We want to sell an automatic cleaner for home pools that runs off the owner's filter pump: a suction-side cleaner, with a short leader hose and a suction regulator in the box. Plan on 50,000 sets a year. Pumps out there draw 76 to 100 L/min, and pool hose is rated for 0.4 bar of vacuum. The owner should be able to set the suction limit by hand anywhere from 220 to 275 mbar. If the cleaner blocks on a strong pump, the hose must still stay within its rating. Everything joins 38 mm pool hose: female cuffs taper from 38.24 mm at the mouth to 37.64 mm at 33 mm depth, male cuffs from 37.8 to 38.4 mm.

It has to wander over floor and walls by itself in pools up to 3 m deep, come back down, get over 15 mm drain covers, and swallow leaves and grit up to 4 mm. With the pump off it should stand on its own. It lives in chlorine and sun; no lead. The cleaner without hose must fit 600 x 450 x 350 mm inside the carton and weigh under 1.25 kg. People are rough: allow a 150 N pull on the hose connection, a 60 N knock against a wall, 30 N from the side, and 15 N on anything that sticks up and looks like a handle. An owner should clear a jam with one screwdriver.

I need the set to cost us no more than €18 ex works. We have our own moulding hall, toolroom with milling and turning, plastic welding, printing and an assembly line. Outside we buy stampings, castings, tube and wire work, springs, rubber, extrusions and standard hardware.

The designer's answer:

**What the water gives us**

The only power is the pump's flow, and the cleaner must turn it into steps along the floor. The load cases are 0.4 bar on the body, 150 N at the hose, 60 N and 30 N knocks, and 15 N on whatever a hand grabs.

| Question | Chosen | Rejected, and why |
|---|---|---|
| Drive | A wedge that shuts two passages in turn; each halted water column kicks the cleaner on | Turbine and wheels: even 76 L/min at 0.2 bar carries 25 W, so power is ample, but gears, shafts and bearings strain €18 and sit in gritty water. Pulsing rubber tube: at 25 closures a second it flexes 90,000 times an hour |
| Lean of the body | 40° to the floor | 60°: the hose end rises to about 400 mm, over the 350 limit. 25°: length grows to 590 mm and the rear bumper would reach below the floor |
| Hold on the floor | Soft disc on 5 mm runners | Flat disc: only 10 mbar under a 157 mm radius presses with 77 N, and the kicks barely move it |
| Suction limit | Spring-loaded bypass in the hose | Fixed bleed hole: it robs the 76 L/min pump too |

**The valve and its kick**

The seats form a V of 22° to each side. The wedge has 14.5° to each side, so it swings 15° in all. At the port's far edge, some 38 mm along the seat from the pivot, the open side is 38 × sin 15° = 9.8 mm deep and 41 mm wide: 400 mm². The passages behind it are an estimated 560 and 650 mm². The jet beside the wedge is therefore the narrowest place, and it pulls the wedge off the other seat. The partition ends at 225 mm along the body, before the passages become narrower than that jet.

The halted column is about 140 mm long. At 90 L/min its momentum is 1.5 kg/s × 0.14 m = 0.21 N s, of which cos 40° leaves 0.16 N s along the floor. Against an estimated grip of 14 N, one step is 0.16² / (2 × 1.1 × 14) = 0.8 mm. Speed needs a tank.

**Staying upright, coming down**

A 59 mm ball on a pivoted arm lifts the front. A 34 g ballast sits behind the body, and a hoop of about 135 g lies in the foot. Both are stainless, since lead is out. I estimate 1.2 N of weight under water, 42 mm behind the foot's axis. The sole supports it out to 51 mm, so the cleaner should stand without pump or hose.

The ball is the obvious handle. With 15 N on it, the arm bends over its upper stop with 15 × 117 = 1,760 N mm. Its cored 12 mm section has a modulus of about 96 mm³, which gives 18 MPa.

**Body, bumper and swivel**

The body is one tapered moulding with 3 mm walls, so a long core can leave through the mouth. Its widest flat side spans 56 mm: 0.04 × 56² / (2 × 3²) = 7 MPa at 0.4 bar.

The bumper strap clicks on behind the body and carries two wings. A 60 N knock at its knee puts about 77 N along the bow's chord. With 38 mm of sag and a section modulus of about 135 mm³ that is 22 MPa, taking the ends as pins.

The hose turns on a spigot that runs on an acetal washer. A split ring takes the pull on a catch of 72 mm²: 150 / 72 = 2.1 MPa. At 0.4 bar suction seats the spigot with at most 0.04 × π/4 × 39² = 48 N. At a friction of 0.15 and 18.8 mm radius that costs about 0.14 N m.

**Limiting the suction**

A 1 mm wire spring with a mean diameter of 13 mm and 4.5 coils gives 0.885 N/mm. Compressed by 14 mm it holds the poppet with 12.4 N on a 25 mm seat (491 mm²), so it opens at 250 mbar if it seals at that edge. The knob moves the seat 3 mm each way, half a turn to each side: 200 to 305 mbar. An O-ring seals the knob, and its friction keeps the setting.

**Who makes what**

At 50,000 a year moulds pay, and €18 rules out machined plastic. Cheap PP is the default; acetal is kept for small sliding and springy pieces.

| Pieces | Material | Process and what it asks |
|---|---|---|
| Body, ballast holder, partition, baffle, restrictor | PP; impact grade for the body | Injection moulded; draft, even walls |
| Float arm, two float halves | PP | Moulded; arm cored from behind, ball welded by ultrasound on a 0.3 mm shear joint |
| Disc, foot pad, flapper | TPU | Moulded; soft undercuts strip off or stretch on |
| Bumper strap | PP, impact grade | Moulded; open channels keep walls even |
| Wings | HDPE | Moulded; cored from below |
| Swivel head, spigot | PP | Moulded; the head's shallow thread strips off its core |
| Swivel bearing, retaining ring, poppet | Acetal | Moulded |
| Regulator tee, knob, lid | PP; impact grade for the tee | Moulded |
| Ballast | Stainless 316 | Sawn from hollow bar |
| Foot weight | Stainless 316 | Rod bent to an open hoop |
| Regulator spring | Stainless 316 | Coiled |

We buy the LDPE hose, two 4 mm pins, two 3.5 × 13 screws, two guide screws and the EPDM O-ring. There are no cables. The only hose is the leader, about 0.59 m long with two female cuffs.

**Putting it together, and clearing a jam**

1. Screw ballast and holder on the body.
2. Pin the flapper into the partition and slide both in through the mouth.
3. Weld the ball, push it on the arm and pin the arm in the baffle. Hook the baffle into the front, then fit restrictor and screw.
4. Press the hoop into the foot pad, snap the pad on and stretch the disc over its sole.
5. Click on strap and wings, then screw on the swivel.
6. Put O-ring and lid on the knob. Fit spring, poppet and knob in the tee, then the two guide screws, and push the tee into the hose.

The baffle's screw also clamps the partition. For a jam, take out that one screw, lift off the hatch, pull disc and pad off by hand, and push the valve out through the mouth.

**Check against the brief**

| Target | Verdict |
|---|---|
| 600 × 450 × 350 mm | Met: about 535 × 404 × 318 mm |
| Under 1.25 kg | Met on the estimate of 1.1 kg; weigh the first set |
| 38 mm hose | Met: spigots taper 37.8 to 38.4 mm; the tee's socket matches the female cuff |
| Setting 220 to 275 mbar | Not shown: 200 to 305 mbar by calculation, but only about 160 to 245 if the flat poppet seals at its 28 mm rim. The seat needs a narrow raised lip, and the spring's tolerance must be added |
| Hose within 0.4 bar when blocked at 100 L/min | To be tested; I estimate 390 mbar at the highest setting, a thin margin. A spring 3% stiff uses it up, and the hose on to the pump adds its friction: the bypass needs a wider opening or the knob a lower top setting |
| Runs on 76 to 100 L/min, floor and walls, returns | To be tested |
| 15 mm drain covers | To be tested; the fingers turn up to more than 20 mm |
| Grit up to 4 mm | Gaps are wide enough as drawn: 5 mm under the disc, 10 mm at the sole, 9.8 mm at the valve; the disc's sag under suction and grit caught between wedge and seat are to be tested |
| Leaves | To be tested |
| Stands alone | To be tested; 9 mm of margin by estimate |
| 3 m depth | Ball stress is only 0.03 × 29.5 / (2 × 2) = 0.2 MPa; the weld's tightness is to be tested |
| 150 N on the hose connection | To be tested; the ring's catch sees only 2.1 MPa, but the push-fit cuff may slip first, and would then need a catch |
| 60 N and 30 N knocks | To be tested |
| 15 N on the float | To be tested with its hatch and ball joint; the arm sees 18 MPa by calculation |
| Chlorine and sun, no lead | No lead: met. Stabilised plastics: ageing to be tested, first on the retaining ring, since chlorine attacks acetal; if it cracks, it needs another plastic |
| One screwdriver | Met for the cleaner's valve; the hand force to pull off disc and pad is to be tested |
| €18 | Not costed; pieces, labour and tools must be priced before moulds are ordered. Served by few metal pieces, PP as default, snaps, and one screw size for hatch and ballast |

The trade-offs, and what they leave open:
- Anything thicker than 5 mm gets in only when the disc's soft lobes ride over it.
- The regulator must lie under water, or it draws air and the pump may lose its prime. If it surfaces while the cleaner climbs, the tee needs a weight.
- When the bypass opens, the cleaner gets less than the pump's full flow: an estimated 67 to 80 of 100 L/min. Whether it still walks below 76 is open; if not, the lowest setting must rise, to 220 mbar at most, or the cleaner needs wider passages.
- The float pin's press fit may creep. The body's side walls then keep the pin in the arm, but it can slide almost 9 mm and leave one wall of the tub: the baffle needs a stop for it.

design.py (build123d, millimetres) builds the pieces and their assembly, and ends with product, the parts list, where each made piece names the folder of its shop programs. Its other words: bodies: what moves as one, the first standing still; joins: how the copies of a body hold; joints: a tree, each at 0 in the pose drawn; holds_by: the pair that keeps a setting, or hand, or load; flexible: thin and springy; stops: copies that meet at the end of a range; springs: their two ends; order: each copy with the way it comes from, and how far; show: about six seconds of the product at work; beside: lies by the product; yearly: how many are made in a year; spec: the ratings, loads, sizes and flows of such a product; turn: leaves its place by turning; lead: screwed in along its way. Part 1 of 2:

FILE: design.py
"""Suction-side pool cleaner with a flapper valve, its short hose and its vacuum regulator.

The pool pump draws water through the mouth in the foot. A wedge shuts the front and the rear passage of the body
in turn, and each halted column of water moves the cleaner one step toward its hose.
"""
import functools
import math

from build123d import *


# ---- Body. Its pieces are drawn with X up the body's axis and Z out of its front face.
lean = 40  # of the body's axis to the floor
axis_z = 35  # where that axis crosses the disc's axis
wall = 3
draft = 1.5
# along the axis, front, rear, width, fullness (0 round, 1 square); the even taper gives the long core its draft
body_rows = [(-50, 26.6, -35.5, 50.2, 1), (40, 25.5, -33, 48.4, 1), (130, 24.4, -30.4, 46.5, 0.9), (190, 23.6, -28.4, 45.2, 0.65),
             (240, 21.8, -23, 43.4, 0.18), (270, 20.8, -21, 41.8, 0), (327, 19, -19, 38, 0)]
loft_steps = 13
plate_r, plate_z, plate_t = 58.5, 28.5, 3.5  # round foot plate that the foot pad grips
plate_flat = 56.5  # clocks the foot pad
shoulder_x, shoulder_t, shoulder_d = 329, 4, 50
neck_d, neck_end, neck_bore = 42, 357, 34.5
thread_pitch, thread_h, thread_play = 3, 0.8, 0.2  # a shallow moulded thread whose nut strips off its core
neck_thread_x, neck_turns = 342, 4
lock_x, lock_r, lock_catch, lock_angle = 334.5, 21.7, 0.4, 14  # the head's lip clicks over two nubs; a hand undoes it
key_y, key_z, key_w, key_l = 18.6, -13.6, 4, 3  # the collar's two teeth, in notches of the shoulder
fin_t, fin_r, pip_d, pip_h = 4.4, 6, 6, 1.1  # lug with two pips on which the strap's fork clicks
guide_from, guide_to, guide_h, guide_t, guide_draft = 128, 310, 1.6, 2, 0.55  # ribs whose grooves hold the partition's edges

# ---- Trim. Under water the cleaner weighs 1.2 N, which acts 42 mm behind the foot's axis: it stands on its sole without pump or hose.
bulge_points, bulge_r, bulge_w, bulge_edge = [(126, -18), (163, -60), (224, -18)], 28, 33, 7
holder_wall, holder_play = 2.2, 0.15  # the bulge is a cover of its own
holder_lugs, holder_vents, holder_vent_d = (149, 190), (143, 199), 3
ballast_x, ballast_z, ballast_d, ballast_bore, ballast_l = 167, -30.3, 24, 9, 11  # 34 g
weight_d, weight_r, weight_gap = 9, 48.5, 44  # a hoop of 135 g in the foot pad, open at the front by that angle

# ---- Valve
valve_x, valve_z = 120, -3.3  # the centre of the V in which the flapper rocks
nose_r, nose_play, nose_l = 4.5, 0.1, 4  # the nose bears in the V across its whole width
pin_d, pin_l, pin_grip, pin_wear = 4, 40, 0.08, 1.5  # the pin only keeps the wedge in; its slot lets the nose bed in by pin_wear
wedge_angle, seat_angle = 14.5, 22  # half angles; the wedge fills 70% of the inlet
wedge_l, wedge_peak, wedge_w, wedge_wall = 48, 53, 39, 3.6
swing = seat_angle - wedge_angle  # to each side
# The jet beside the wedge is narrower than either passage, so it pulls the wedge off the other seat.
# Each closure halts the water in one passage, and the shock moves the cleaner one step.
partition_t, partition_end, partition_play, partition_edge = 3, 225, 0.2, 2.6
seat_l, port_from, port_to, port_w = 46, 6, 34, 33
seat_land, inlet_depth = 2.5, 46  # past its land each seat falls away, so that the shut wedge overhangs it
back_angle, lip_t = 30, 1.2  # the seats' backs rise to the body's wall; each port's inner lip is thinned for the jet
lug_r, lug_w = 5.5, 8
tongue_from, tongue_w, tongue_t = 49, 34, 2.4  # takes the baffle's screw, and is the valve's handle

# ---- Baffle and restrictor. They are drawn with X up the front face and Z out of it.
face_z, face_tilt = 26, 0.7
window_from, window_to, window_w, window_r = -12.2, 66.5, 28, 3  # hatch over the valve's inlet
rebate, rebate_z, cover_z, cover_play = 2.5, -1.6, 0.2, 0.2
tray_from, tray_to, tray_w, tray_t = 4, 64.5, 19, 1.8  # the restrictor's recess in the baffle
grips, grip_w, grip_h = (29, 40), 16, 1.8
screw_x, screw_d, screw_l, screw_seat, recess_d = 57, 3.5, 13, -2.6, 8.2
tongue_z = screw_seat - tray_t - 0.2  # clear of the restrictor, so that the screw clamps the wall between baffle and tongue
tub_to, tub_floor, tub_wall = 10.5, -22, 3
hook_l, hook_t, hook_play = 5, 3.5, 0.3  # holds the baffle's lower end under the front wall
pivot_x, pivot_z, pivot_l = -3, -13, 26  # the float's pin; the body's side walls stop it before it can leave the arm
float_lift = 20  # degrees from the lower stop to the restrictor

# ---- Float
arm_d, arm_straight, arm_bend_r, arm_bend = 12, 35, 200, 21
heel_d = 10.8  # the arm tapers inside the baffle, so that it meets its stops at the top
arm_cup_d, arm_cup_l = 17, 14
stem_d, stem_l, stem_taper, stem_play = 14, 14, 0.6, 0.05
bead_z, bead_h = 10, 0.35  # the stem's bead snaps into a groove of the ball's socket
ball_d = 59
ball_wall, ball_lap = 2, 2.5  # two halves, welded by ultrasound under a cupped horn
weld_bite, weld_depth = 0.3, 1.2  # shear joint: the lip's step melts into the upper half
ball_z = 28  # from the arm's cup to the ball's centre

# ---- Foot pad and disc
pad_r, pad_top, pad_edge_z = 69, 35, 26
pad_lips, pad_lip_r, pad_lip_angle = 6, 56.5, 15  # snap over the foot plate
waist_r, waist_z, waist_h, sole_r, mouth_r = 52, 12, 6.5, 58, 48
slots, slot_w, rear_slot_w, slot_h = 8, 26, 34, 10  # 1940 mm2 for water, twigs and pebbles
relief_w, relief_h, relief_z = 28, 4.5, 22.8  # window under the front of the rim
pad_rib_t, pad_rib_r = 4, 62  # ribs under the rim
disc_t, disc_hole_r, hub_r, hub_h, disc_cone_r = 3.5, 52.5, 57, 5.5, 146
# Runners under the disc let the water in and limit the grip to some 14 N. Its soft lobes ride over what is thicker
disc_lift, runner_w, runner_from = 5, 2.5, 138
fingers, finger_phase, notch_r, lobe_r, lobe_w = 32, -2, 157, 176, 9
# radius, height, slope, width and thickness of a finger
finger_rows = [(164, 6.8, 0, 8, 2.5), (170, 7.1, 4, 9.5, 4), (176, 8.1, 18, 10, 5.8), (183, 11.5, 31, 7.6, 5.8), (191, 17, 38, 6.4, 5.4),
               (199, 24, 43, 5.4, 4.8)]
vent_d, vent_rings = 4, [(82, 8, 0.5), (106, 16, 1.5), (126, 16, 0.5)]  # radius, count, and the first one's place in finger pitches

# ---- Bumper strap and wings
bow_x, bow_z, bow_r, bow_d = 182, 25, 135, 14
hub_angle, fork_angle = -59, -147
stay_d, stay_top = 11.5, (333, -30.8)
strap_hub_d, strap_hub_w, hub_inset = 17, 15, 6
fork_d, fork_gap, fork_l, fork_lead = 15.5, 5, 10, 18
collar_d, collar_bore, collar_h, collar_lip = 52, 48, 13, 2.5
strut_x, strut_z, strut_y = 165, 2.5, 24  # where a wing's strut meets the body's side
wing_d, wing_r, wing_y = 10, 270, 61  # the rod, its radius in plan, and its place at the strut
wing_heading, wing_sweep = 8, 27  # degrees outward at the strut, and turned since the root
droop_r, droop = 100, 20  # the free tip
knuckle_d, strut_d = 15.5, 18
boss_d = 10.4  # each knuckle bears in a wall of the hub
peg_d, stud_d, stud_grip = 7, 9, 9  # the left wing's peg through the hub, and the body's studs in the struts
leg_t, leg_l, barb_h, barb_l = 2, 9, 0.65, 3  # each is split into two legs, which bend by 2.5% as the barbs go in
rod_wall = 3.4  # arm, strap and wings are cored out from behind

# ---- Swivel, measured along the body's axis
head_d, head_step, head_top_d, head_end, head_floor = 47.5, 364, 52, 380, 366
washer_t, flange_t, flange_d = 3, 2.5, 50
thrust_d, thrust_relief = 39, 0.5  # the spigot's flange runs on a narrow land only
spigot_d, spigot_end = 38, 419  # takes the cuff of 38 mm pool hose
cone_tip_d, cone_root_d = spigot_d - 0.2, spigot_d + 0.4  # spigots and socket taper, so that a hand pushes the cuff tight
journal_d, journal_low_d, journal_play, spigot_bore = 35, 34.6, 0.4, 30.2
ring_d, ring_t, ring_catch, ring_gap, end_play = 39.4, 5.6, 0.7, 3, 0.6

# ---- Hose: the short section with two female cuffs for 38 mm spigots
hose_d, hose_root_d, hose_bore, hose_pitch = 44.5, 42.5, 40.5, 6
cuff_d, cuff_l, cuff_ring_d, cuff_ring_l, cuff_depth = 43, 22, 47, 14, 33
cuff_grip = 0.16  # the cuffs and the tee's socket taper like the spigots, but are this much smaller; a hand pushes them home
hose_grams_per_m = 215
hose_start, hose_heading = (-274, 98), 31
hose_runs = [(175, 0), (250, -26), (205, 0), (100, 32), (40, 0)]  # a length, or a radius and its turn

# ---- Vacuum regulator. X runs along the tee, Z up its branch.
tee_l, tee_d, tee_wall, tee_roll = 130, 43, 2.7, 39
branch_d, branch_root_d, branch_step, branch_end = 45, 42.4, 44, 75
inlet_z, inlet_w, inlet_h = 55, 28, 12  # two windows
land_d, land_top = 37, 48  # the bore in which the knob's seat ring seals
barrel_d, barrel_play, knob_travel = 39.2, 0.4, 3  # the knob's barrel in the branch's mouth, and its travel to each side
helix_pitch, helix_depth, helix_w, helix_flank = 6, 1.8, 2.1, 22  # the groove round the barrel. Its ends are shut, so the knob can't be screwed off
bridge_z, bridge_w, guide_d, guide_top = 21, 9, 9, 28
# Water comes in by the windows and the lid. With the cleaner blocked, the bypass takes the pump's whole flow within the hose's vacuum rating.
seat_z, seat_d, seat_h, poppet_d, poppet_t, poppet_stem_d, poppet_lift = 40, 25, 6.4, 28, 2.5, 4, 8
o_ring_d, o_ring_cord, gland_d, gland_w = 32, 2.5, 32.6, 3.3  # squeezed 12% in its groove; its friction keeps the knob's setting
cage_d, cage_top, post_w = 30.4, 58.5, 4  # four posts carry the seat ring, so that the windows are open at every angle
spring_d, spring_wire, spring_coils, spring_free = 14, 1, 4.5, 31.5  # opens at 250 mbar; the knob sets 200 to 305
poppet_dish = 1  # the poppet's middle rises into the seat's bore, and the spring sits in its hollow
spring_l = seat_z - poppet_t + poppet_dish - bridge_z
knob_from, knob_end, knob_rim_d, knob_rim_t, knob_d, knob_wall = branch_end + knob_travel, 97, 49, 3, 42, 2.6
lid_t, lid_catch = 2.5, 0.45
grille_d, grille_slots, grille_slot_w, grille_bar = 34, 4, 5, 3.5  # the inlet in the lid, too narrow for a finger
follower_d, follower_l, follower_z = 2.2, 6.5, 68  # two flat-ended screws run in that groove
follower_r = barrel_d / 2 - helix_depth + 0.2  # of their tips
knob_turn = 360 * knob_travel / helix_pitch  # to each side


def sin(a):
    return math.sin(math.radians(a))


def cos(a):
    return math.cos(math.radians(a))


def tan(a):
    return math.tan(math.radians(a))


def on_bow(angle, inset=0):
    return bow_x + (bow_r - inset) * cos(angle), bow_z + (bow_r - inset) * sin(angle)


knee_x, knee_z = on_bow(hub_angle)
hub_x, hub_z = on_bow(hub_angle, hub_inset)
fork_x, fork_z = on_bow(fork_angle)
wing_root = strap_hub_w / 2 + 0.1
boss_y = wing_root - wall
wing_reach = math.hypot(hub_x - strut_x, hub_z - strut_z)
stay_l = math.dist((knee_x, knee_z), stay_top)
head_from = shoulder_x + collar_lip
flange_x = head_end + washer_t
ring_x = head_floor - end_play - ring_t
arm_knee = (-arm_bend_r * (cos(arm_bend) - 1), -arm_bend_r * sin(arm_bend))
arm_pivot = (arm_knee[0] + arm_straight * sin(arm_bend), arm_knee[1] - arm_straight * cos(arm_bend))

AXIS = Location((0, 0, axis_z), (0, -lean, 0))
FLOOR = Plane(AXIS.inverse())  # the floor, as the body's pieces see it
FACE = Location((0, 0, face_z), (0, face_tilt, 0))
STAY = Plane((knee_x, 0, knee_z), x_dir=(0, 1, 0), z_dir=(stay_top[0] - knee_x, 0, stay_top[1] - knee_z))
SEAT = Location((valve_x, 0, valve_z))
LOW = (Align.CENTER, Align.CENTER, Align.MIN)
HIGH = (Align.CENTER, Align.CENTER, Align.MAX)


def thread_ridge(d, start, turns, inside=False):
    """The ridge of a right-hand thread about Z on a neck of outer diameter d, or in the nut that fits it."""
    root, way = (d / 2 + thread_play, -1) if inside else (d / 2 - thread_h, 1)
    with BuildPart() as ridge:
        with BuildLine():
            Helix(thread_pitch, turns * thread_pitch, root, center=(0, 0, start))
        with BuildSketch(Plane.XZ):
            with Locations((root, start)):
                Polygon(*[(way * x, z) for x, z in ((-0.4, -1.25), (thread_h - 0.06, -0.5), (thread_h, 0.5), (-0.4, 1.25))[::way]], align=None)
        sweep(is_frenet=True)
    return ridge.part


def body_row(x):
    """Front, rear, width and fullness of the body at x."""
    a, b = next((a, b) for a, b in zip(body_rows, body_rows[1:]) if x <= b[0] or b is body_rows[-1])
    return [u + (v - u) * (x - a[0]) / (b[0] - a[0]) for u, v in zip(a[1:], b[1:])]


def body_section(x, inset, face_draft, side_draft):
    """Four quarter curves between a circle and a square. For draft, faces or sides fall away from their middle."""
    front, rear, width, full = body_row(x)
    mid, deep, half = (front + rear) / 2, (front - rear) / 2 - inset, width / 2 - inset
    near, far, side = 0.314 + 0.55 * full, 0.628 + 0.372 * full, 0.877 + 0.123 * full
    poles = [(0, 1), (near, 1), (far, side), (side, far), (1, near), (1, 0)]
    poles = [(u * (half - tan(side_draft) * deep * v), v * (deep - tan(face_draft) * full * half * u)) for u, v in poles]
    return Wire([Edge.make_bezier(*[(x, sy * y, mid + sz * z) for y, z in poles[::sy * sz]]) for sy, sz in ((1, 1), (1, -1), (-1, -1), (-1, 1))])


@functools.cache
def body_loft(inset=0, face_draft=0, side_draft=0):
    first, last = body_rows[0][0], body_rows[-1][0]
    return Solid.make_loft([body_section(first + (last - first) * k / loft_steps, inset, face_draft, side_draft) for k in range(loft_steps + 1)])


def window_outline(plane, margin):
    with BuildSketch(plane) as outline:
        with Locations(((window_from + window_to) / 2, 0)):
            RectangleRounded(window_to - window_from + 2 * margin, window_w + 2 * margin, window_r + margin)
    return outline.sketch


@functools.cache
def body_window():
    """Opening and rebate in the front face for the baffle."""
    with BuildPart() as window:
        for z, margin in ((-2 * wall, -0.1), (rebate_z, rebate)):
            extrude(window_outline(Plane(FACE).offset(z), margin), amount=3 * wall, taper=-draft)
    return window.part


def groove(x):
    """Half the width of the partition's grooves at x."""
    return partition_t / 2 + partition_play + (guide_to - x) * tan(guide_draft)


def bore_plan(inset, start, end):
    """The bore's width in plan, less inset on each side."""
    side = [(x, body_row(x)[2] / 2 - wall - inset) for x in (start, *[row[0] for row in body_rows[:-1] if row[0] > start], end)]
    with BuildSketch() as plan:
        Polygon(*[(x, -y) for x, y in side], *side[::-1], align=None)
    return plan.sketch


@functools.cache
def body_bore():
    """The room inside the body, with the two pairs of ribs that hold the partition and run on to the neck. Their lower ends stop it."""
    end = body_rows[-1][0] + 1
    back = lambda x: groove(guide_from) + guide_t + (x - guide_from) * tan(guide_draft)
    with BuildPart() as guides:
        with BuildSketch(Plane.XZ):
            Polygon((guide_from, groove(guide_from) + 0.4), (guide_from + 2, groove(guide_from + 2)), (end, groove(end)), (end, back(end)),
                    (guide_from, back(guide_from)), align=None)
            mirror(about=Plane.XZ)
        extrude(amount=25, both=True)
        extrude(bore_plan(guide_h, guide_from - 1, end + 1), amount=20, both=True, mode=Mode.SUBTRACT)
    with BuildPart() as bore:
        add(body_loft(wall))
        add(guides.part, mode=Mode.SUBTRACT)
    return bore.part


@functools.cache
def neck_room():
    with BuildPart() as room:
        with BuildSketch():
            Polygon((shoulder_x - 3, 0), (neck_end + 1, 0), (neck_end + 1, neck_bore / 2 + 0.4), (shoulder_x + 2, neck_bore / 2),
                    (shoulder_x - 3, neck_bore / 2 - 0.7), align=None)
        revolve(axis=Axis.X)
    return room.part


def split_peg(d, grip):
    """A peg along -Y whose two legs hook behind a wall, grip from its root."""
    r, tip = d / 2, -grip - barb_l
    with BuildPart() as peg:
        with BuildSketch(Plane((barb_h, 0, 0))):  # the barb is as round as the hole that it passes, and set outward by the catch
            Polygon((0, -grip), (r - barb_h - 0.1, -grip), (r - 0.02, -grip - 0.1), (r - 0.02, -grip - 0.6), (r - 1.1, tip), (0, tip), align=None)
        revolve(axis=Axis((barb_h, 0, 0), (0, 1, 0)))
        split(bisect_by=Plane.YZ.offset(1))
        mirror(about=Plane.YZ)
        with BuildSketch():
            Polygon((0, 0.5), (0, -grip - 0.5), (r, -grip - 0.5), (r, 0.5), align=None)
        revolve(axis=Axis.Y)
        with BuildSketch():
            with Locations((0, leg_l - grip - 0.2)):
                RectangleRounded(d - 2 * leg_t, 2 * leg_l, 0.8, align=(Align.CENTER, Align.MAX))
            if grip > leg_l + 2 * leg_t:  # cores a long root
                RectangleRounded(d - 2 * leg_t, grip - leg_l - leg_t, 0.8, align=(Align.CENTER, Align.MAX))
        extrude(amount=d, both=True, taper=-1, mode=Mode.SUBTRACT)
    return peg.part


def pilot_hole(d, depth):
    """For a thread-forming screw that enters at the origin and points along -Z."""
    with BuildPart() as hole:
        with BuildSketch(Plane.XZ):
            Polygon((0, 0), (0, -depth), (0.38 * d - 0.05, -depth), (0.4 * d, -0.6), (d / 2, 0), align=None)
        revolve(axis=Axis.Z)
    return hole.part


@functools.cache
def body_outside():
    """The body as the two halves of its mould see it: without its bore."""
    with BuildPart() as body:
        add(body_loft(face_draft=draft))
        split(bisect_by=FLOOR.offset(plate_z + 1))
        with BuildSketch(Plane(FLOOR.origin, x_dir=FLOOR.x_dir, z_dir=-FLOOR.y_dir)):  # foot plate, its top sloped for draft
            top = plate_z + plate_t
            Polygon((0, plate_z), (plate_r - 1, plate_z), (plate_r, plate_z + 1), (plate_r, top), (20, top + 1), (0, top + 1), align=None)
        revolve(axis=Axis(FLOOR.origin, FLOOR.z_dir))
        split(bisect_by=Plane.XZ.offset(-plate_flat))
        with BuildSketch():  # shoulder for the collar, and the threaded neck
            root = neck_d / 2 - thread_h
            Polygon((shoulder_x - shoulder_t - 1, 0), (neck_end, 0), (neck_end, root - 0.6), (neck_end - 0.6, root), (lock_x + 4, root),
                    (lock_x + 2, neck_d / 2), (shoulder_x, neck_d / 2), (shoulder_x - 0.1, shoulder_d / 2),
                    (shoulder_x - shoulder_t + 1, shoulder_d / 2), (shoulder_x - shoulder_t - 1, 17), align=None)
        revolve(axis=Axis.X)
        for turn in (0, 180):
            with BuildSketch(Plane.XY.rotated((turn - lock_angle / 2, 0, 0))):  # nubs that lock the head
                Polygon((lock_x - 1, root), (lock_x + 3.5, root), (lock_x + 0.5, lock_r), (lock_x, lock_r), align=None)
            revolve(axis=Axis.X, revolution_arc=lock_angle)
        for side in (1, -1):
            with BuildSketch(Plane((shoulder_x, side * (key_y - 0.3), key_z), x_dir=(1, 0, 0), z_dir=(0, side, 0))):
                Rectangle(2 * (key_l + 0.2), key_w + 0.3)
            extrude(amount=8, taper=-1, mode=Mode.SUBTRACT)
        with Locations(Location((0, 0, 0), (0, 90, 0))):
            add(thread_ridge(neck_d, neck_thread_x, neck_turns))
        with BuildSketch(Plane.XZ):  # seat under the strap's upper end
            with Locations((shoulder_x - 2.6, -22)):
                RectangleRounded(4.4, 10, 1.5)
        extrude(amount=10, both=True, taper=draft)
        with BuildSketch(Plane.XZ):  # lug for the strap's fork
            with Locations((fork_x, fork_z)):
                Circle(fin_r)
                with Locations((-8, 17.5)):
                    Rectangle(26, 1)
            make_hull()
        extrude(amount=fin_t / 2, both=True, taper=draft)
        for side in (1, -1):
            with Locations(Plane((fork_x, side * fin_t / 2, fork_z), z_dir=(0, side, 0))):
                Cone(pip_d / 2, pip_d / 2 - 0.2, pip_h, align=LOW)
            with Locations(Plane((strut_x, side * strut_y, strut_z), z_dir=(0, side, 0))):  # pad and stud for a wing's strut
                Cone(strut_d / 2 - 0.5, strut_d / 2 - 1, wall, align=HIGH)
            with Locations(Location((strut_x, side * strut_y, strut_z), 90 + side * 90)):
                add(split_peg(stud_d, stud_grip + 0.3))
        with BuildSketch(Plane.XZ):
            with Locations((fork_x, fork_z)):  # cores the pips
                Circle(pip_d / 5)
        extrude(amount=fin_t, both=True, mode=Mode.SUBTRACT)
        with Locations((ballast_x, 0, ballast_z)):  # seat and post for the ballast
            Cone(ballast_d / 3, ballast_d / 3 + 0.3, wall, align=LOW)
            Cone(ballast_bore / 2 - 0.6, ballast_bore / 2 - 0.2, ballast_l - 0.3, align=HIGH)
        with Locations(Location((ballast_x, 0, ballast_z - ballast_l + 0.3), (180, 0, 0))):
            add(pilot_hole(screw_d, ballast_l + 0.5), mode=Mode.SUBTRACT)
        with BuildSketch(Plane.XZ):  # lugs that locate the ballast holder
            with Locations(*[(x, body_row(x)[1]) for x in holder_lugs]):
                Rectangle(2.2, 5.6)
        extrude(amount=bulge_w / 2 - holder_wall - 0.6, both=True, taper=1)
        add(body_window(), mode=Mode.SUBTRACT)
    return body.part


def make_body():
    with BuildPart() as body:
        add(body_outside())
        for room in (body_bore(), neck_room()):
            add(room, mode=Mode.SUBTRACT)
    return body.part


def make_ballast():
    """With the float it turns the cleaner back down a wall. Solid and lead-free, clamped under its holder"""
    with BuildPart() as ballast:
        Cylinder(ballast_d / 2, ballast_l, align=HIGH)
        Cylinder(ballast_bore / 2, ballast_l, align=HIGH, mode=Mode.SUBTRACT)
    return ballast.part


@functools.cache
def bulge(inset=0):
    top, low = bulge_points[0][1], bulge_points[1][1]
    with BuildPart() as shape:
        with BuildSketch(Plane.XZ) as outline:
            Polygon(*bulge_points, align=None)
            fillet(outline.vertices().sort_by(Axis.Y)[0], bulge_r)
            if inset:
                offset(amount=-inset, kind=Kind.INTERSECTION)
        extrude(amount=bulge_w, both=True)
        with BuildSketch(Plane.YZ):
            half = lambda z: bulge_w / 2 - inset + (z - top) * tan(draft)
            Polygon((-half(low), low), (half(low), low), (half(0), 0), (-half(0), 0), align=None)
        extrude(amount=shoulder_x, mode=Mode.INTERSECT)
        sides = shape.faces().sort_by(Axis.Y)[0], shape.faces().sort_by(Axis.Y)[-1]
        fillet([e for side in sides for e in side.edges() if e.center().Z < top - inset - 2], bulge_edge - inset)
    return shape.part


def make_ballast_holder():
    """The bulge behind the body: a vented cover whose screw clamps the ballast."""
    floor = ballast_z - ballast_l
    with BuildPart() as cup:
        with Locations((ballast_x, 0, floor)):
            Cone(recess_d / 2 + 2.1, recess_d / 2 + 1.8, 10, align=HIGH)
        add(bulge(holder_wall / 2), mode=Mode.INTERSECT)
    with BuildPart() as holder:
        add(bulge())
        add(bulge(holder_wall), mode=Mode.SUBTRACT)
        add(body_loft(-holder_play, draft), mode=Mode.SUBTRACT)
        add(cup.part)
        with Locations((ballast_x, 0, floor - holder_wall)):
            Cone(recess_d / 2 + 0.1, recess_d / 2 - 0.2, 10, align=HIGH, mode=Mode.SUBTRACT)
            Cylinder(screw_d / 2 + 0.2, 10, mode=Mode.SUBTRACT)
        with Locations(*[(x, 0, floor) for x in holder_vents]):
            Cone(holder_vent_d / 2, holder_vent_d / 2 + 0.3, ballast_l + 2, align=LOW, mode=Mode.SUBTRACT)
    return holder.part


def make_foot_weight():
    """Sinks the cleaner mouth down"""
    with BuildPart() as weight:
        with BuildSketch(Plane.XZ.rotated((0, 0, weight_gap / 2 - 180))):
            with Locations((weight_r, 0)):
                Circle(weight_d / 2)
        revolve(axis=Axis.Z, revolution_arc=360 - weight_gap)
    return weight.part


def wedge(r, angle, length, peak=None, relief=0):
    """A wedge on XZ whose faces are tangent to a circle of radius r round the origin. It opens toward -X."""
    on_face = lambda s, r=r: (r * sin(angle) - s * cos(angle), r * cos(angle) + s * sin(angle))
    upper = [on_face(0, r - relief), *[on_face(nose_l)] * bool(relief), on_face(length), *([(-peak, 1.6)] if peak else [])]
    lower = [(x, -z) for x, z in upper[::-1]]
    with BuildSketch(Plane.XZ) as outline:
        with BuildLine():
            ThreePointArc(lower[-1], (r - relief, 0), upper[0])
            Polyline(*upper, *lower)
        make_face()
    return outline.sketch


def on_seat(s):
    """How far a seat's face lies from the valve's middle plane, s below the pin."""
    return nose_r / cos(seat_angle) + s * tan(seat_angle)


@functools.cache
def valve_chamber():
    """The V between the two seats and its wider inlet, less the lug that carries the pin."""
    with BuildPart() as chamber:
        extrude(wedge(nose_r, seat_angle, 2 * seat_l), amount=pin_l + 10, both=True, taper=-guide_draft)
        with BuildSketch(Plane.XZ):
            edge, half = port_to + seat_land, inlet_depth / 2
            upper = [(2 - edge, on_seat(edge) - 2), (on_seat(edge) - half - edge, half), (-1.5 * seat_l, half)]
            Polygon(*upper, *[(x, -z) for x, z in upper[::-1]], align=None)
        extrude(amount=pin_l + 10, both=True, taper=-guide_draft)
        Cylinder(lug_r, lug_w, rotation=(90, 0, 0), mode=Mode.SUBTRACT)
    return chamber.part.moved(SEAT)


def partition_tongue():
    """Reaches from the front seat under the baffle's screw. Its two lands bear on the wall beside the window."""
    lip, under = valve_x - seat_l, tongue_z - tongue_t
    with BuildPart() as tongue:
        with BuildSketch(Plane.XY.offset(-1)):
            with Locations((tongue_from, 0)):
                RectangleRounded(lip + 8 - tongue_from, tongue_w, 3, align=(Align.MIN, Align.CENTER))
        extrude(amount=under + 1, taper=draft)
        with BuildSketch(Plane.XZ):  # ramp up to the seat
            Polygon((window_to, under), (window_to, under - 1), (lip + 9, under - 1), (lip + 9, 0), (lip + 1, 0), (lip + 1, tongue_z), (lip, under + 1.6), align=None)
        extrude(amount=tongue_w, both=True, mode=Mode.SUBTRACT)
        with BuildSketch(Plane.XY.offset(tongue_z)):
            with Locations((window_to + 0.5, 0)):
                RectangleRounded(window_to, window_w + 0.4, window_r, align=(Align.MAX, Align.CENTER))
        extrude(amount=-tongue_z, taper=-draft, mode=Mode.SUBTRACT)
        with Locations((screw_x, 0, tongue_z)):
            Cone(screw_d + 0.2, screw_d + 0.5, screw_l + 0.5, align=HIGH)
            add(pilot_hole(screw_d, screw_l - 1.2), mode=Mode.SUBTRACT)
    with BuildPart() as fitted:
        add(tongue.part.moved(FACE))
        add(body_loft(wall + 0.02), mode=Mode.INTERSECT)
    return fitted.part


def make_partition():
    """Divides the bore into two passages, and ends before they grow narrow. Its V carries a seat for each"""
    edge = lambda x: groove(x) - partition_play
    shoulder = groove(guide_from) + guide_t
    with BuildPart() as edges:  # taper like their grooves
        with BuildSketch(Plane.XZ):
            upper = [(valve_x - 2, shoulder), (guide_from - 0.1, shoulder), (guide_from, edge(guide_from)), (partition_end - 10, edge(partition_end - 10))]
            Polygon(*[(x, -z) for x, z in upper], *upper[::-1], align=None)
        extrude(amount=pin_l / 2 + 5, both=True)
        extrude(bore_plan(partition_edge, valve_x - 3, guide_to), amount=10, both=True, taper=-1, mode=Mode.SUBTRACT)
    with BuildPart() as partition:
        extrude(wedge(nose_r + partition_t, back_angle, 1.5 * seat_l).moved(SEAT), amount=pin_l / 2 + 5, both=True)
        with BuildSketch(Plane.XZ) as plate:
            with Locations((valve_x, 0)):
                Rectangle(partition_end - valve_x, partition_t, align=(Align.MIN, Align.CENTER))
            chamfer(plate.vertices().group_by(Axis.X)[-1], 0.6)
        extrude(amount=pin_l / 2 + 5, both=True)
        add(edges.part)
        split(bisect_by=Plane.YZ.offset(valve_x - seat_l))
        add(body_loft(wall + partition_play, side_draft=0.7), mode=Mode.INTERSECT)
        add(valve_chamber(), mode=Mode.SUBTRACT)
        with BuildSketch(Plane(SEAT)):
            with Locations((-(port_from + port_to) / 2, 0)):
                RectangleRounded(port_to - port_from, port_w - 1, 3)
        extrude(amount=seat_l, both=True, taper=-1, mode=Mode.SUBTRACT)
        for side in (1, -1):
            with BuildSketch(Plane(SEAT).offset(side * (on_seat(port_from) + lip_t))):
                RectangleRounded(4 * port_from, port_w - 3, 1)
            extrude(amount=side * port_from, taper=-1, mode=Mode.SUBTRACT)
        with Locations(SEAT):
            Cylinder((pin_d - pin_grip) / 2, 2 * lug_w, rotation=(90, 0, 0), mode=Mode.SUBTRACT)
        add(partition_tongue())
    return partition.part


@functools.cache
def flapper_slot():
    """The room for the partition's lug."""
    with BuildPart() as slot:
        with BuildSketch(Plane.YZ.offset(-lug_r - 0.6)):
            Rectangle(lug_w + 0.8, 4 * nose_r)
        extrude(amount=wedge_l, taper=-1)
    return slot.part


def make_flapper():
    """The drive's one moving part: a wedge with a peaked base, cored from both sides down to a web"""
    with BuildPart() as flapper:
        extrude(wedge(nose_r, wedge_angle, wedge_l, wedge_peak, nose_play), amount=wedge_w / 2, both=True)
        for side in (1, -1):
            with BuildSketch(Plane.XZ.offset(side * wedge_wall / 2)) as pocket:
                high = lambda x: nose_r - wedge_wall + x * tan(wedge_angle) - 0.3
                front, back = lug_r + 3, wedge_l - wedge_wall - 2.5
                Polygon((-front, high(front)), (-back, high(back)), (wedge_wall + 0.7 - wedge_peak, 0), (-back, -high(back)), (-front, -high(front)), align=None)
                fillet(pocket.vertices(), 1.2)
            extrude(amount=wedge_w / 2, dir=(0, -side, 0), taper=-1, mode=Mode.SUBTRACT)
        add(flapper_slot(), mode=Mode.SUBTRACT)
        with BuildSketch(Plane.XZ):
            with Locations((-pin_wear / 2, 0)):
                SlotCenterToCenter(pin_wear, pin_d + 0.4)
        extrude(amount=wedge_w, both=True, mode=Mode.SUBTRACT)
    return flapper.part


def make_pin(length):
    with BuildPart() as pin:
        Cylinder(pin_d / 2, length, align=LOW)
        chamfer(pin.edges().filter_by(GeomType.CIRCLE), 0.4)
    return pin.part


def tub_outline(z, margin):
    start = pivot_x - arm_d / 2
    with BuildSketch(Plane.XY.offset(z)) as outline:
        with Locations(((start + tub_to) / 2, 0)):
            SlotOverall(tub_to - start + 2 * margin, arm_d + 0.4 + 2 * margin)
    return outline.sketch


def tray_outline(margin):
    with BuildSketch(Plane.XY.offset(rebate_z)) as outline:
        with Locations(((tray_from + tray_to) / 2, 0)):
            RectangleRounded(tray_to - tray_from + 2 * margin, tray_w + 2 * margin, 2 + margin)
    return outline.sketch


@functools.cache
def baffle_rooms():
    """The tub for the float arm, whose lower end is the arm's lower stop, and the restrictor's recess."""
    with BuildPart() as rooms:
        extrude(tub_outline(cover_z, 0), amount=tub_floor + tub_wall - 0.2 - cover_z, taper=draft)
        fillet(rooms.edges().group_by(Axis.Z)[0], 1.5)
        extrude(tray_outline(0), amount=wall, taper=-draft)
        with Locations((screw_x, 0, rebate_z)):
            Cylinder(recess_d / 2 + tray_t + 0.2, 2 * wall)
    return rooms.part


def make_baffle():
    """The hatch in the front wall, with a closed tub that carries the float. It goes in from outside, so that suction presses it on its rebate."""
    half, root, hook_z = window_w / 2 - 2 * cover_play, window_from + cover_play + 0.1, -wall - hook_play
    with BuildPart() as baffle:
        extrude(window_outline(Plane.XY.offset(rebate_z), rebate - cover_play), amount=cover_z - rebate_z, taper=draft)
        extrude(window_outline(Plane.XY.offset(rebate_z), -cover_play), amount=-tray_t, taper=draft)
        extrude(tub_outline(rebate_z, tub_wall - 0.2), amount=tub_floor - rebate_z, taper=draft)
        fillet(baffle.edges().group_by(Axis.Z)[0], 4)
        with BuildSketch(Plane.XY.offset(hook_z)):  # hook, with a brace at each side
            with Locations((window_from - hook_l, 0)):
                RectangleRounded(hook_l + wall + 1, 2 * half, 1, align=(Align.MIN, Align.CENTER))
        extrude(amount=-hook_t, taper=draft)
        with BuildSketch(Plane.XZ):  # its lead-in
            Polygon((window_from - hook_l - 1, hook_z - 1.2), (window_from - hook_l + 1.5, hook_z + 0.1), (window_from - hook_l - 1, hook_z + 0.1), align=None)
        extrude(amount=window_w, both=True, mode=Mode.SUBTRACT)
        for side in (1, -1):
            with BuildSketch(Plane.XZ.offset(side * (half - 1.4))):
                Polygon((root + 2, hook_z - hook_t + 0.2), (root + wall + 2, hook_z - hook_t + 0.2), (tub_to, hook_z), (root + 2, hook_z), align=None)
            extrude(amount=1, both=True)
        add(baffle_rooms(), mode=Mode.SUBTRACT)
        with Locations((pivot_x, 0, pivot_z)):
            Cylinder((pin_d - pin_grip) / 2, window_w, rotation=(90, 0, 0), mode=Mode.SUBTRACT)
    return baffle.part


def make_restrictor():
    """Lies in the baffle's recess, under its screw, and is the arm's upper stop."""
    stop = pivot_x + arm_d / 2 / cos(float_lift) + (cover_z - pivot_z) * tan(float_lift)
    with BuildPart() as restrictor:
        extrude(tray_outline(-cover_play), amount=cover_z - rebate_z, taper=draft)
        with BuildSketch(Plane.XY.offset(cover_z)):  # thumb grips
            with Locations(*[(x, 0) for x in grips]):
                SlotOverall(grip_w, 4, rotation=90)
        extrude(amount=grip_h, taper=30)
        with Locations((screw_x, 0, rebate_z)):
            Cone(recess_d / 2 + tray_t - 0.2, recess_d / 2 + tray_t, rebate_z - screw_seat + tray_t, align=HIGH)
        with Locations((screw_x, 0, screw_seat)):
            Cone(recess_d / 2 - 0.2, recess_d / 2, 5, align=LOW, mode=Mode.SUBTRACT)
            Cylinder(screw_d / 2 + 0.2, 10, mode=Mode.SUBTRACT)
        with BuildSketch(Plane.XY.offset(cover_z)):  # notch for the arm
            with Locations((stop - 15, 0)):
                SlotOverall(30, arm_d + 0.6)
        extrude(amount=pivot_z, mode=Mode.SUBTRACT)
    return restrictor.part


def make_screw(d, length, flat_end=False):
    head_r, head_h = 0.945 * d, 0.83 * d
    tip_r, point = (d / 2 - 0.3, 0.3) if flat_end else (0.1 * d, 0.8 * d)
    with BuildPart() as screw:
        with BuildSketch(Plane.XZ):
            Polygon((0, -length), (tip_r, -length), (d / 2, point - length), (d / 2, 0), (head_r, 0), (head_r, 0.58 * head_h), (0.68 * head_r, head_h),
                    (0, head_h), align=None)
        revolve(axis=Axis.Z)
        with Locations((0, 0, head_h)):
            Box(d, 0.8, 0.55 * head_h, align=HIGH, mode=Mode.SUBTRACT)
            Box(0.8, d, 0.55 * head_h, align=HIGH, mode=Mode.SUBTRACT)
    return screw.part


def channel(plane, d, deep=None, corner=2):
    """Section of the channel that cores a rod of diameter d. It opens toward the plane's +x."""
    floor, half = rod_wall - d / 2, d / 2 - rod_wall
    with BuildSketch(plane) as section:
        out = deep or d
        Polygon((floor, -half), (out, -half - (out - floor) * tan(3)), (out, half + (out - floor) * tan(3)), (floor, half), align=None)
        fillet(section.vertices().group_by(Axis.X)[0], min(0.8 * half, corner))
    return section.sketch


ARM_BEND = Axis((arm_bend_r, 0, 0), (0, -1, 0))
ARM_ROOT = Plane((arm_pivot[0], 0, arm_pivot[1]), x_dir=(cos(arm_bend), 0, sin(arm_bend)), z_dir=(-sin(arm_bend), 0, cos(arm_bend)))


def stem_r(z):
    return stem_d / 2 - z * tan(stem_taper)


@functools.cache
def arm_channel():
    with BuildPart() as wide:  # in cup and stem, where it lets the bead spring in
        extrude(channel(Plane.XY.offset(-arm_cup_l), stem_d), amount=arm_cup_l + stem_l + 1, dir=(0, 0, 1))
        split(bisect_by=Plane((0, 0, -arm_cup_l / 2), z_dir=(tan(2), 0, 1)))
    with BuildPart() as core:
        revolve(channel(Plane.XY, arm_d - 1, arm_d), ARM_BEND, arm_bend)
        extrude(channel(ARM_ROOT.offset(arm_straight), arm_d - 1, arm_d), amount=arm_straight, dir=-ARM_ROOT.z_dir)
        split(bisect_by=Plane(ARM_ROOT.origin, z_dir=(tan(2), 0, 1)).offset(heel_d / 2))  # the heel stays whole
        add(wide.part)
    return core.part


def make_float_arm():
    """The origin is the cup under the ball; the stem points along +Z."""
    with BuildPart() as arm:
        with BuildSketch():
            Circle(arm_d / 2)
        revolve(axis=ARM_BEND, revolution_arc=arm_bend)
        with BuildSketch(Plane(ARM_ROOT.origin, x_dir=ARM_ROOT.x_dir, z_dir=-ARM_ROOT.y_dir)):  # straight root with a round heel
            with BuildLine():
                Polyline((0, -heel_d / 2), (0, arm_straight), (arm_d / 2, arm_straight), (arm_d / 2, -pivot_z), (heel_d / 2, 0))
                RadiusArc((heel_d / 2, 0), (0, -heel_d / 2), heel_d / 2)
            make_face()
        revolve(axis=Axis(ARM_ROOT.origin, ARM_ROOT.z_dir))
        with Locations(ARM_ROOT):
            Cylinder(pin_d / 2 + 0.1, pivot_l, rotation=(90, 0, 0), mode=Mode.SUBTRACT)
        with BuildSketch(Plane.XZ):  # cup and stem
            Polygon((0, -arm_cup_l), (arm_d / 2 - 1, -arm_cup_l), (arm_cup_d / 2, -3), (arm_cup_d / 2, -0.1), (stem_r(0) - stem_play, 0),
                    (stem_r(bead_z) - stem_play, bead_z + 0.15), (stem_r(bead_z) + bead_h, bead_z + 0.17), (stem_r(bead_z) + bead_h, bead_z + 1),
                    (stem_d / 2 - 0.9, stem_l), (0, stem_l), align=None)
        revolve(axis=Axis.Z)
        add(arm_channel(), mode=Mode.SUBTRACT)
    return arm.part


def make_float_bottom():
    """Lower half of the ball, round its centre, with a blind socket for the arm's stem."""
    r, socket = ball_d / 2, stem_l + 1
    with BuildPart() as half:
        with BuildSketch(Plane.XZ):
            Circle(r)
            Circle(r - ball_wall, mode=Mode.SUBTRACT)
            with Locations((0, -ball_z)):
                Rectangle(r, ball_z, align=Align.MIN, mode=Mode.INTERSECT)
                Polygon((0, 0), (stem_d / 2 + ball_wall + 0.2, 0), (stem_d / 2 + ball_wall - 0.2, socket + ball_wall), (0, socket + ball_wall), align=None)
                Polygon((0, 0), (stem_d / 2 + 0.6, 0), (stem_r(1.2), 1.2), (stem_r(bead_z), bead_z - 0.2), (stem_r(bead_z) + bead_h, bead_z + 0.1),
                        (stem_r(bead_z) + bead_h, bead_z + 1.3), (stem_r(socket) - 0.2, socket), (0, socket), align=None, mode=Mode.SUBTRACT)
            Polygon((r - ball_wall, 0), (r - 1 + weld_bite, 0), (r - 1.02 + weld_bite, weld_depth - weld_bite), (r - 1.1, weld_depth), (r - 1.2, ball_lap),
                    (r - ball_wall + 0.1, ball_lap), align=None)  # welding lip: a pilot, and the step that melts
        revolve(axis=Axis.Z)
    return half.part


def make_float_top():
    r = ball_d / 2
    with BuildPart() as half:
        with BuildSketch(Plane.XZ):
            Circle(r)
            Circle(r - ball_wall, mode=Mode.SUBTRACT)
            Rectangle(r, r, align=Align.MIN, mode=Mode.INTERSECT)
            Polygon((r - 4, 0), (r - 1, 0), (r - 1.1, ball_lap + 0.6), (r - 4, ball_lap + 0.6), align=None, mode=Mode.SUBTRACT)  # with room for the flash
        revolve(axis=Axis.Z)
    return half.part


@functools.cache
def pad_relief():
    with BuildPart() as window:
        with BuildSketch(Plane.YZ.offset(-mouth_r + 6)):
            with Locations((0, relief_z)):
                RectangleRounded(relief_w, relief_h, 1.5)
        extrude(amount=mouth_r - 6 - hub_r - 1, taper=-1)
    return window.part


def make_foot_pad():
    """A soft spool: its rim snaps over the body's plate, its neck holds the foot weight, the disc runs in its waist, and its slotted sole is the mouth."""
    groove_r, groove_top, neck_z = plate_r + 0.2, plate_z + plate_t + 0.2, waist_z + waist_h
    bed_r, bed_z = weight_r + weight_d / 2 - 0.2, plate_z - weight_d - 0.1
    with BuildPart() as pad:
        with BuildSketch(Plane.XZ) as profile:
            Polygon((mouth_r + 0.5, 0), (sole_r - 4.5, 0), (sole_r - 3.8, slot_h - 4), (sole_r, slot_h + 0.5), (sole_r + 0.1, waist_z - 0.3), (waist_r, waist_z), (waist_r, neck_z), (hub_r, neck_z + 0.3),
                    (hub_r, pad_edge_z - 0.6), (pad_r, pad_edge_z), (pad_r - 0.05, pad_edge_z + 2.7), (groove_r + 2.5, pad_top), (groove_r + 0.1, pad_top),
                    (groove_r, plate_z), (bed_r + 0.6, plate_z), (bed_r, plate_z - 2.5), (bed_r - 0.1, bed_z + 2.6), (bed_r - 2.6, bed_z), (mouth_r, bed_z),
                    (mouth_r - 0.2, slot_h + 0.5), align=None)
            fillet([v for v in profile.vertices() if v.X > groove_r + 2 and v.Y > pad_edge_z + 2], 3)
        revolve(axis=Axis.Z)
        for k in range(pad_lips):
            with BuildSketch(Plane.XZ.rotated((0, 0, 360 * k / pad_lips - pad_lip_angle / 2))):
                Polygon((pad_lip_r, groove_top), (groove_r + 1, groove_top), (groove_r + 1, pad_top), (pad_lip_r + 1.2, pad_top), (pad_lip_r, pad_top - 1.5), align=None)
            revolve(axis=Axis.Z, revolution_arc=pad_lip_angle)
        with Locations((0, plate_flat + 0.2, plate_z)):  # key on the plate's flat
            Box(30, 2.5, plate_t, align=(Align.CENTER, Align.MIN, Align.MIN))
        for turn in (0, 90, 270):  # ribs under the rim, and the relief window between them
            with BuildSketch(Plane.XZ.rotated((0, 0, turn))):
                Polygon((hub_r - 1, neck_z + 0.6), (hub_r + 1.5, neck_z + 0.6), (pad_rib_r, pad_edge_z + 0.5), (hub_r - 1, pad_edge_z + 0.5), align=None)
            extrude(amount=pad_rib_t / 2, both=True)
        add(pad_relief(), mode=Mode.SUBTRACT)
        for k in range(slots):
            with BuildSketch(Plane.YZ.rotated((0, 0, 360 * k / slots))):
                Trapezoid(slot_w if k else rear_slot_w, slot_h, 75, align=(Align.CENTER, Align.MIN))
            extrude(amount=pad_r, mode=Mode.SUBTRACT)
    return pad.part


def make_disc():
    """Soft sealing disc. Each lobe of its edge runs out into an upturned finger that lifts it over obstacles."""
    seat = waist_z + 0.1
    tip_r, tip_z, tip_slope, tip_w, tip_t = finger_rows[-1]
    tip = [(tip_r + d * cos(tip_slope), tip_z + d * sin(tip_slope), tip_slope, tip_w * f, tip_t * f) for d, f in ((2, 0.85), (3, 0.45))]
    with BuildPart() as finger:
        for r, z, slope, width, thick in finger_rows + tip:
            with BuildSketch(Plane((r, 0, z), x_dir=(-sin(slope), 0, cos(slope)), z_dir=(cos(slope), 0, sin(slope)))):
                Ellipse(thick / 2, width / 2)
        loft()
    with BuildPart() as runner:
        with BuildSketch(Plane.XZ):
            inside = disc_lift + disc_t / 2
            Polygon((runner_from - 9, inside + 1.3), (runner_from, 0), (lobe_r - 12, 0), (lobe_r - 1, inside), (disc_cone_r, inside), align=None)
        extrude(amount=runner_w / 2, both=True)
    with BuildPart() as disc:
        with BuildSketch(Plane.XZ) as profile:
            top = disc_lift + disc_t
            Polygon((disc_hole_r + 0.3, seat), (sole_r + 4, seat), (disc_cone_r, disc_lift), (lobe_r + 5, disc_lift), (lobe_r + 5, top), (disc_cone_r, top),
                    (sole_r + 4, seat + disc_t), (hub_r + 0.5, seat + disc_t), (hub_r, seat + hub_h), (disc_hole_r + 0.3, seat + hub_h),
                    (disc_hole_r, seat + disc_t / 2), align=None)
            fillet([v for v in profile.vertices() if abs(v.X - disc_cone_r) < 0.1], 200)
            fillet([v for v in profile.vertices() if abs(v.X - sole_r - 4) < 0.1], 40)
        revolve(axis=Axis.Z)
        with BuildSketch(Plane.XY.offset(-1)):
            step = 360 / fingers
            lobe = [(notch_r, -step / 2), (lobe_r, -math.degrees(lobe_w / 2 / lobe_r)), (lobe_r, math.degrees(lobe_w / 2 / lobe_r))]
            Polygon(*[(r * cos(a + k * step), r * sin(a + k * step)) for k in range(fingers) for r, a in lobe], align=None)
            for r, count, first in vent_rings:
                with PolarLocations(r, count, first * step):
                    Circle(vent_d / 2, mode=Mode.SUBTRACT)
        extrude(amount=pad_top, mode=Mode.INTERSECT)
        with PolarLocations(0, fingers):
            add(finger.part)
        with PolarLocations(0, fingers):
            add(runner.part)
    return disc.part


BOW = Axis((bow_x, 0, bow_z), (0, 1, 0))
BOW_START = Plane((knee_x, 0, knee_z), x_dir=(cos(hub_angle), 0, sin(hub_angle)), z_dir=(sin(hub_angle), 0, -cos(hub_angle)))

@functools.cache
def strap_channels():
    """What the mould's rear half cores out of the strap: both channels, the hub's pocket and the fork's slot."""
    r = strap_hub_d / 2 - wall
    with BuildPart() as pocket:
        with BuildSketch(Plane.XY.offset(hub_z + r)):
            with Locations((hub_x, 0)):
                Rectangle(2 * r, strap_hub_w - 2 * wall - 0.2)
        extrude(amount=-1.5 * strap_hub_d, taper=-1)
        fillet(pocket.edges().filter_by(Axis.Y).group_by(Axis.Z)[-1], r - 0.5)
    with BuildPart() as cores:
        revolve(channel(BOW_START, bow_d - 1.5), BOW, hub_angle - fork_angle - math.degrees(fork_l / bow_r) - 1.5)
        extrude(channel(Plane(STAY.offset(-5).origin, x_dir=-STAY.y_dir, z_dir=STAY.z_dir), stay_d), amount=stay_l + 20, dir=STAY.z_dir)
        add(pocket.part)
        with BuildSketch(Plane.XY.offset(fork_z + fork_d / 2 + 1)):
            with Locations((fork_x, 0)):  # its mouth flares, to ride over the pips
                half, lip = fork_gap / 2 - 0.15, -pip_d / 2 - 0.6
                flare = [(fork_l, half), (lip, half), (-fork_l, half + (fork_l + lip) * tan(fork_lead))]
                Polygon(*flare, *[(x, -y) for x, y in flare[::-1]], align=None)
        extrude(amount=-2 * fork_d, taper=-1)
    return cores.part


def hub_outline():
    """The barrel that takes the wings, blended down into the bow."""
    with BuildSketch(Plane.XZ) as outline:
        with Locations((hub_x, hub_z)):
            Circle(strap_hub_d / 2)
            with Locations((3.7 - strap_hub_d / 2, -10)):
                Circle(4)
        make_hull()
    return outline.sketch


@functools.cache
def collar_room():
    with BuildPart() as room:
        with BuildSketch():
            top = shoulder_x + collar_h + 5
            Polygon((shoulder_x - 1, 0), (top, 0), (top, collar_bore / 2 + 0.2), (head_from, collar_bore / 2), (head_from, lock_r + 0.25),
                    (shoulder_x - 1, lock_r + 0.15), align=None)
        revolve(axis=Axis.X)
    return room.part


def make_bumper_strap():
    """Collar, straight stay, hub for the wings, bow and fork in one moulding."""
    with BuildPart() as tab:  # joins the stay to the collar
        with BuildSketch(Plane.XY.offset(-neck_d / 2)):
            with Locations((shoulder_x - 0.8, 0)):
                RectangleRounded(2 * collar_h, stay_d + 1.5, 2)
        extrude(amount=-2 * stay_d, taper=1)
        with BuildSketch(Plane.XZ):
            Polygon((shoulder_x, -neck_d / 2 + 1), (shoulder_x - 0.2, stay_top[1] - 3), (shoulder_x, -neck_d), (head_step, -neck_d), (head_step, 0), align=None)
        extrude(amount=stay_d, both=True, mode=Mode.INTERSECT)
        with BuildSketch(STAY):  # its back is round like the stay's
            with Locations((0, stay_d)):
                SlotCenterToCenter(2 * stay_d, stay_d + 0.5, rotation=90)
        extrude(amount=2 * stay_l, mode=Mode.INTERSECT)
    with BuildPart() as teeth:  # clock the collar
        with BuildSketch(Plane.YZ.offset(shoulder_x - key_l)):
            Circle(collar_d / 2 - 0.3)
            Rectangle(2 * key_y, collar_d, mode=Mode.SUBTRACT)
            with Locations((0, key_z)):
                Rectangle(collar_d, key_w, mode=Mode.INTERSECT)
        extrude(amount=key_l + 1)
    with BuildPart() as strap:
        with BuildSketch(BOW_START):
            Circle(bow_d / 2)
        revolve(axis=BOW, revolution_arc=hub_angle - fork_angle)
        with Locations(Plane((fork_x, 0, fork_z), z_dir=(0, 1, 0))):
            Sphere(fork_d / 2)
        with Locations(Plane((knee_x, 0, knee_z), z_dir=(0, 1, 0))):
            Sphere(bow_d / 2 + 0.3)
        with Locations(STAY):
            Cylinder(stay_d / 2, stay_l, align=LOW)
        extrude(hub_outline(), amount=strap_hub_w / 2, both=True)
        add(tab.part)
        add(strap_channels(), mode=Mode.SUBTRACT)
        with BuildSketch():  # collar
            Polygon((shoulder_x, 0), (shoulder_x + collar_h, 0), (shoulder_x + collar_h, collar_d / 2 - 0.8), (shoulder_x + collar_h - 0.8, collar_d / 2),
                    (shoulder_x + 0.4, collar_d / 2), (shoulder_x, neck_d / 2), align=None)
        revolve(axis=Axis.X)
        add(teeth.part)
        add(collar_room(), mode=Mode.SUBTRACT)
        with BuildSketch(Plane.XZ):
            with Locations((hub_x, hub_z)):
                Circle(boss_d / 2 + 0.1)
            with Locations((fork_x, fork_z)):
                Circle(pip_d / 2 + 0.1)
        extrude(amount=strap_hub_w, both=True, mode=Mode.SUBTRACT)
    return strap.part


WING_BEND = Axis((-wing_reach - wing_r * sin(wing_heading), wing_y - wing_r * cos(wing_heading), 0), (0, 0, 1))
DROOP = Axis((-wing_reach, wing_y, -droop_r), (-sin(wing_heading), -cos(wing_heading), 0))


def on_wing(angle):
    """The section of a wing's rod where it heads outward by that angle. Its +x points down."""
    return Plane(WING_BEND.position + Vector(sin(angle), cos(angle), 0) * wing_r, x_dir=(0, 0, -1), z_dir=(-cos(angle), sin(angle), 0))


wing_tip = DROOP.position + Vector(-cos(wing_heading) * sin(droop), sin(wing_heading) * sin(droop), cos(droop)) * droop_r


@functools.cache
def wing_channels():
    """What the mould's core takes out of the underside of rod, strut and knuckle."""
    with BuildPart() as cores:
        revolve(channel(on_wing(wing_heading + wing_sweep + 1), wing_d, knuckle_d / 2 + 1), WING_BEND, wing_sweep + 1)
        revolve(channel(on_wing(wing_heading), wing_d, knuckle_d / 2 + 1), DROOP, droop + 3)
        split(bisect_by=Plane(wing_tip, z_dir=(1, 0, -tan(3))).offset(-1.5))
        # Pockets behind the strut's sleeve and the knuckle's wall, where the barbs catch and a finger nail frees them
        for x, ends in ((-wing_reach, ((strut_y + stud_grip, stud_d / 2 + 1, -2), (wing_y, wing_d / 2 - rod_wall - 0.2, 0))),
                        (0, ((wing_root + wall, peg_d / 2 + 1, -2), (wing_root + knuckle_d / 2, peg_d / 2, 2)))):
            for y, r, tilt in ends:
                plane = Plane((x, y, 0), x_dir=(0, sin(tilt), -cos(tilt)), z_dir=(0, cos(tilt), sin(tilt)))
                add(channel(plane, 2 * (r + rod_wall), strut_d / 2 + 2, r).face())
            loft()
    return cores.part


def wing_bore(x, y, d, length):
    """A hole along +Y for a split peg, with its lead-in."""
    with BuildPart() as bore:
        with BuildSketch(Plane((x, y, 0))):
            Polygon((0, -1), (d / 2 + 0.7, -1), (d / 2 + 0.7, 0.1), (d / 2 + 0.15, 0.7), (d / 2 + 0.1, length + 0.4), (0, length + 0.4), align=None)
        revolve(axis=Axis((x, 0, 0), (0, 1, 0)))
    return bore.part


@functools.cache
def wing_shape():
    """A wing on the left. The origin is the strap's hub; the strut's sleeve clicks on the body's stud."""
    with BuildPart() as wing:
        with BuildSketch(on_wing(wing_heading + wing_sweep)):
            Circle(wing_d / 2)
        revolve(axis=WING_BEND, revolution_arc=wing_sweep)
        with BuildSketch(on_wing(wing_heading)):
            Circle(wing_d / 2)
        revolve(axis=DROOP, revolution_arc=droop)
        with Locations(Plane(wing_tip, z_dir=(1, 0, 0))):
            Sphere(wing_d / 2 + 0.3)
        with BuildSketch():  # knuckle
            with BuildLine():
                r, dome = knuckle_d / 2, wing_root + 4
                Polyline((r, dome), (r, wing_root + 0.9), (r - 0.8, wing_root + 0.05), (boss_d / 2, wing_root), (boss_d / 2, boss_y + 0.4),
                         (boss_d / 2 - 0.3, boss_y + 0.1), (0, boss_y), (0, dome + r))
                RadiusArc((0, dome + r), (r, dome), r)
            make_face()
        revolve(axis=Axis.Y)
        with BuildSketch(Plane((-wing_reach, 0, 0))) as strut:
            Polygon((0, wing_y - 0.5), (wing_d / 2 - 0.4, wing_y - 0.5), (wing_d / 2 + 1.2, wing_y - 12), (strut_d / 2 + 0.3, strut_y + 0.2),
                    (0, strut_y), align=None)
            fillet(strut.vertices().sort_by(Axis.X)[-1], 2.5)
        revolve(axis=Axis((-wing_reach, 0, 0), (0, 1, 0)))
        add(wing_channels(), mode=Mode.SUBTRACT)
        add(wing_bore(-wing_reach, strut_y, stud_d, stud_grip), mode=Mode.SUBTRACT)
    return wing.part


def make_left_wing():
    """Its peg passes through the strap's hub and clicks into the right wing."""
    with BuildPart() as wing:
        add(wing_shape())
        with Locations((0, boss_y)):
            add(split_peg(peg_d, boss_y + wing_root + wall + 0.3))
    return wing.part


def make_right_wing():
    with BuildPart() as wing:
        add(wing_shape())
        add(wing_bore(0, boss_y, peg_d, 2 * wall), mode=Mode.SUBTRACT)
        mirror(about=Plane.XZ, mode=Mode.REPLACE)
    return wing.part


def make_swivel_head():
    """A nut on the body's neck that holds the collar down and carries the spigot. Z is the body's axis, from the nut's lower face."""
    step, floor, top = head_step - head_from, head_floor - head_from, head_end - head_from
    hole, lock = (journal_low_d + journal_play) / 2, lock_x - head_from
    with BuildPart() as head:
        with BuildSketch(Plane.XZ) as profile:
            Polygon((lock_r + 0.1, 0), (head_d / 2 - 0.3, 0), (head_d / 2, step), (head_top_d / 2 - 0.3, step + 4.5), (head_top_d / 2, top),
                    (head_top_d / 2 - wall + 0.3, top), (head_top_d / 2 - wall, floor + wall + 1), (head_top_d / 2 - wall - 1, floor + wall), (hole + 0.5, floor + wall),
                    (hole, floor + wall - 0.5), (hole, floor), (neck_d / 2 - 0.3, floor), (neck_d / 2 + thread_play - 0.15, neck_end - head_from),
                    (neck_d / 2 + thread_play + 0.15, lock + 5.5), (lock_r + 0.2, lock + 1.2), (lock_r + 0.2, lock - 0.1), (lock_r - lock_catch, lock - 0.6),
                    (lock_r - lock_catch, 1.2), align=None)
            fillet([v for v in profile.vertices() if abs(v.Y - step - 4.5) < 0.1 and v.X > head_d / 2], 4)
        revolve(axis=Axis.Z)
        add(thread_ridge(neck_d, neck_thread_x - head_from + thread_pitch / 2 - 0.1, neck_turns - 1, inside=True))
    return head.part


def make_swivel_bearing():
    """Thrust washer and upper journal of the spigot; its skirt centres it in the head."""
    hole, skirt = (journal_d + journal_play) / 2, head_top_d / 2 - wall + 0.1
    with BuildPart() as washer:
        with BuildSketch(Plane.XZ):
            Polygon((hole, 0), (skirt - 2, 0), (skirt - 1.9, -3), (skirt - 0.5, -3), (skirt, -2), (skirt + 0.05, 0), (head_top_d / 2, 0),
                    (head_top_d / 2 - 0.1, washer_t - thrust_relief), (thrust_d / 2 + 0.5, washer_t - thrust_relief), (thrust_d / 2, washer_t),
                    (hole + 0.4, washer_t), (hole, washer_t - 0.4), align=None)
        revolve(axis=Axis.Z)
    return washer.part


def make_hose_spigot():
    """Z is the body's axis, from the flange's underside."""
    top, groove = spigot_end - flange_x, ring_x - flange_x
    low, end = journal_low_d / 2, groove - 3.5
    groove_r = low - ring_catch - 0.1
    with BuildPart() as spigot:
        with BuildSketch(Plane.XZ) as profile:
            Polygon((spigot_bore / 2, end), (groove_r - 0.2, end), (low, groove - 0.8), (low, groove - 0.1), (groove_r, groove),
                    (groove_r, groove + ring_t + 0.1), (low, groove + ring_t + 0.2), (journal_d / 2, 0), (flange_d / 2, 0), (flange_d / 2 - 0.1, flange_t),
                    (cone_root_d / 2, flange_t), (cone_tip_d / 2, top), (spigot_bore / 2 + 1.2, top), align=None)
            fillet(profile.vertices().group_by(Axis.Y)[-1], 1)
        revolve(axis=Axis.Z)
    return spigot.part


def make_retaining_ring():
    """A split ring that a hand snaps on the spigot's stem. It takes the pull of the hose"""
    hole = journal_low_d / 2 - ring_catch
    with BuildPart() as ring:
        with BuildSketch(Plane.XZ):
            Polygon((hole, 0), (ring_d / 2, 0), (ring_d / 2 - 0.1, ring_t), (hole + 0.6, ring_t), (hole + 0.05, ring_t - 1), align=None)
        revolve(axis=Axis.Z)
        with BuildSketch():
            with Locations((-ring_d / 2, 0)):
                Rectangle(ring_d / 2, ring_gap)
        extrude(amount=ring_t, taper=-1, mode=Mode.SUBTRACT)
    return ring.part


hose_l = sum(math.radians(abs(turn)) * size if turn else size for size, turn in hose_runs)


def on_hose(distance):
    """The place so far along the hose, with its X along the hose."""
    place = Location()
    for size, turn in hose_runs:
        run = min(distance, math.radians(abs(turn)) * size if turn else size)
        angle = math.degrees(run / size)
        way = math.copysign(1, turn)
        place *= Location((size * sin(angle), way * size * (1 - cos(angle)), 0), way * angle) if turn else Location((run, 0, 0))
        distance -= run
    return place


def make_hose():
    cuff = [(0, cuff_d - 1), (0.6, cuff_d), (cuff_l, cuff_d + 0.6), (cuff_l + 1.5, cuff_ring_d), (cuff_l + cuff_ring_l - 1, cuff_ring_d), (cuff_l + cuff_ring_l, hose_root_d)]
    free = hose_l - 2 * (cuff_l + cuff_ring_l)
    count = round(free / hose_pitch)
    rib = [(0.08, hose_root_d), (0.42, hose_d), (0.58, hose_d), (0.92, hose_root_d)]
    ribs = [(cuff_l + cuff_ring_l + (k + f) * free / count, d) for k in range(count) for f, d in rib]
    socket = [(-1, spigot_d + 2), (1, cone_root_d - cuff_grip), (cuff_depth + 1, cone_tip_d - cuff_grip), (cuff_depth + 2, hose_bore)]
    bore = [(hose_l * k / 24, hose_bore) for k in range(2, 23)]
    with BuildPart() as hose:
        for ends, middle, mode in ((cuff, ribs, Mode.ADD), (socket, bore, Mode.SUBTRACT)):
            rows = ends + middle + [(hose_l - at, d) for at, d in ends[::-1]]
            places = [on_hose(min(max(at, 0), hose_l)) * Location((min(at, 0) + max(at - hose_l, 0), 0, 0)) for at, d in rows]
            add(Solid.make_loft([Wire.make_circle(d / 2, Plane.YZ).moved(place) for place, (at, d) in zip(places, rows)], ruled=True), mode=mode, clean=False)
    return hose.part
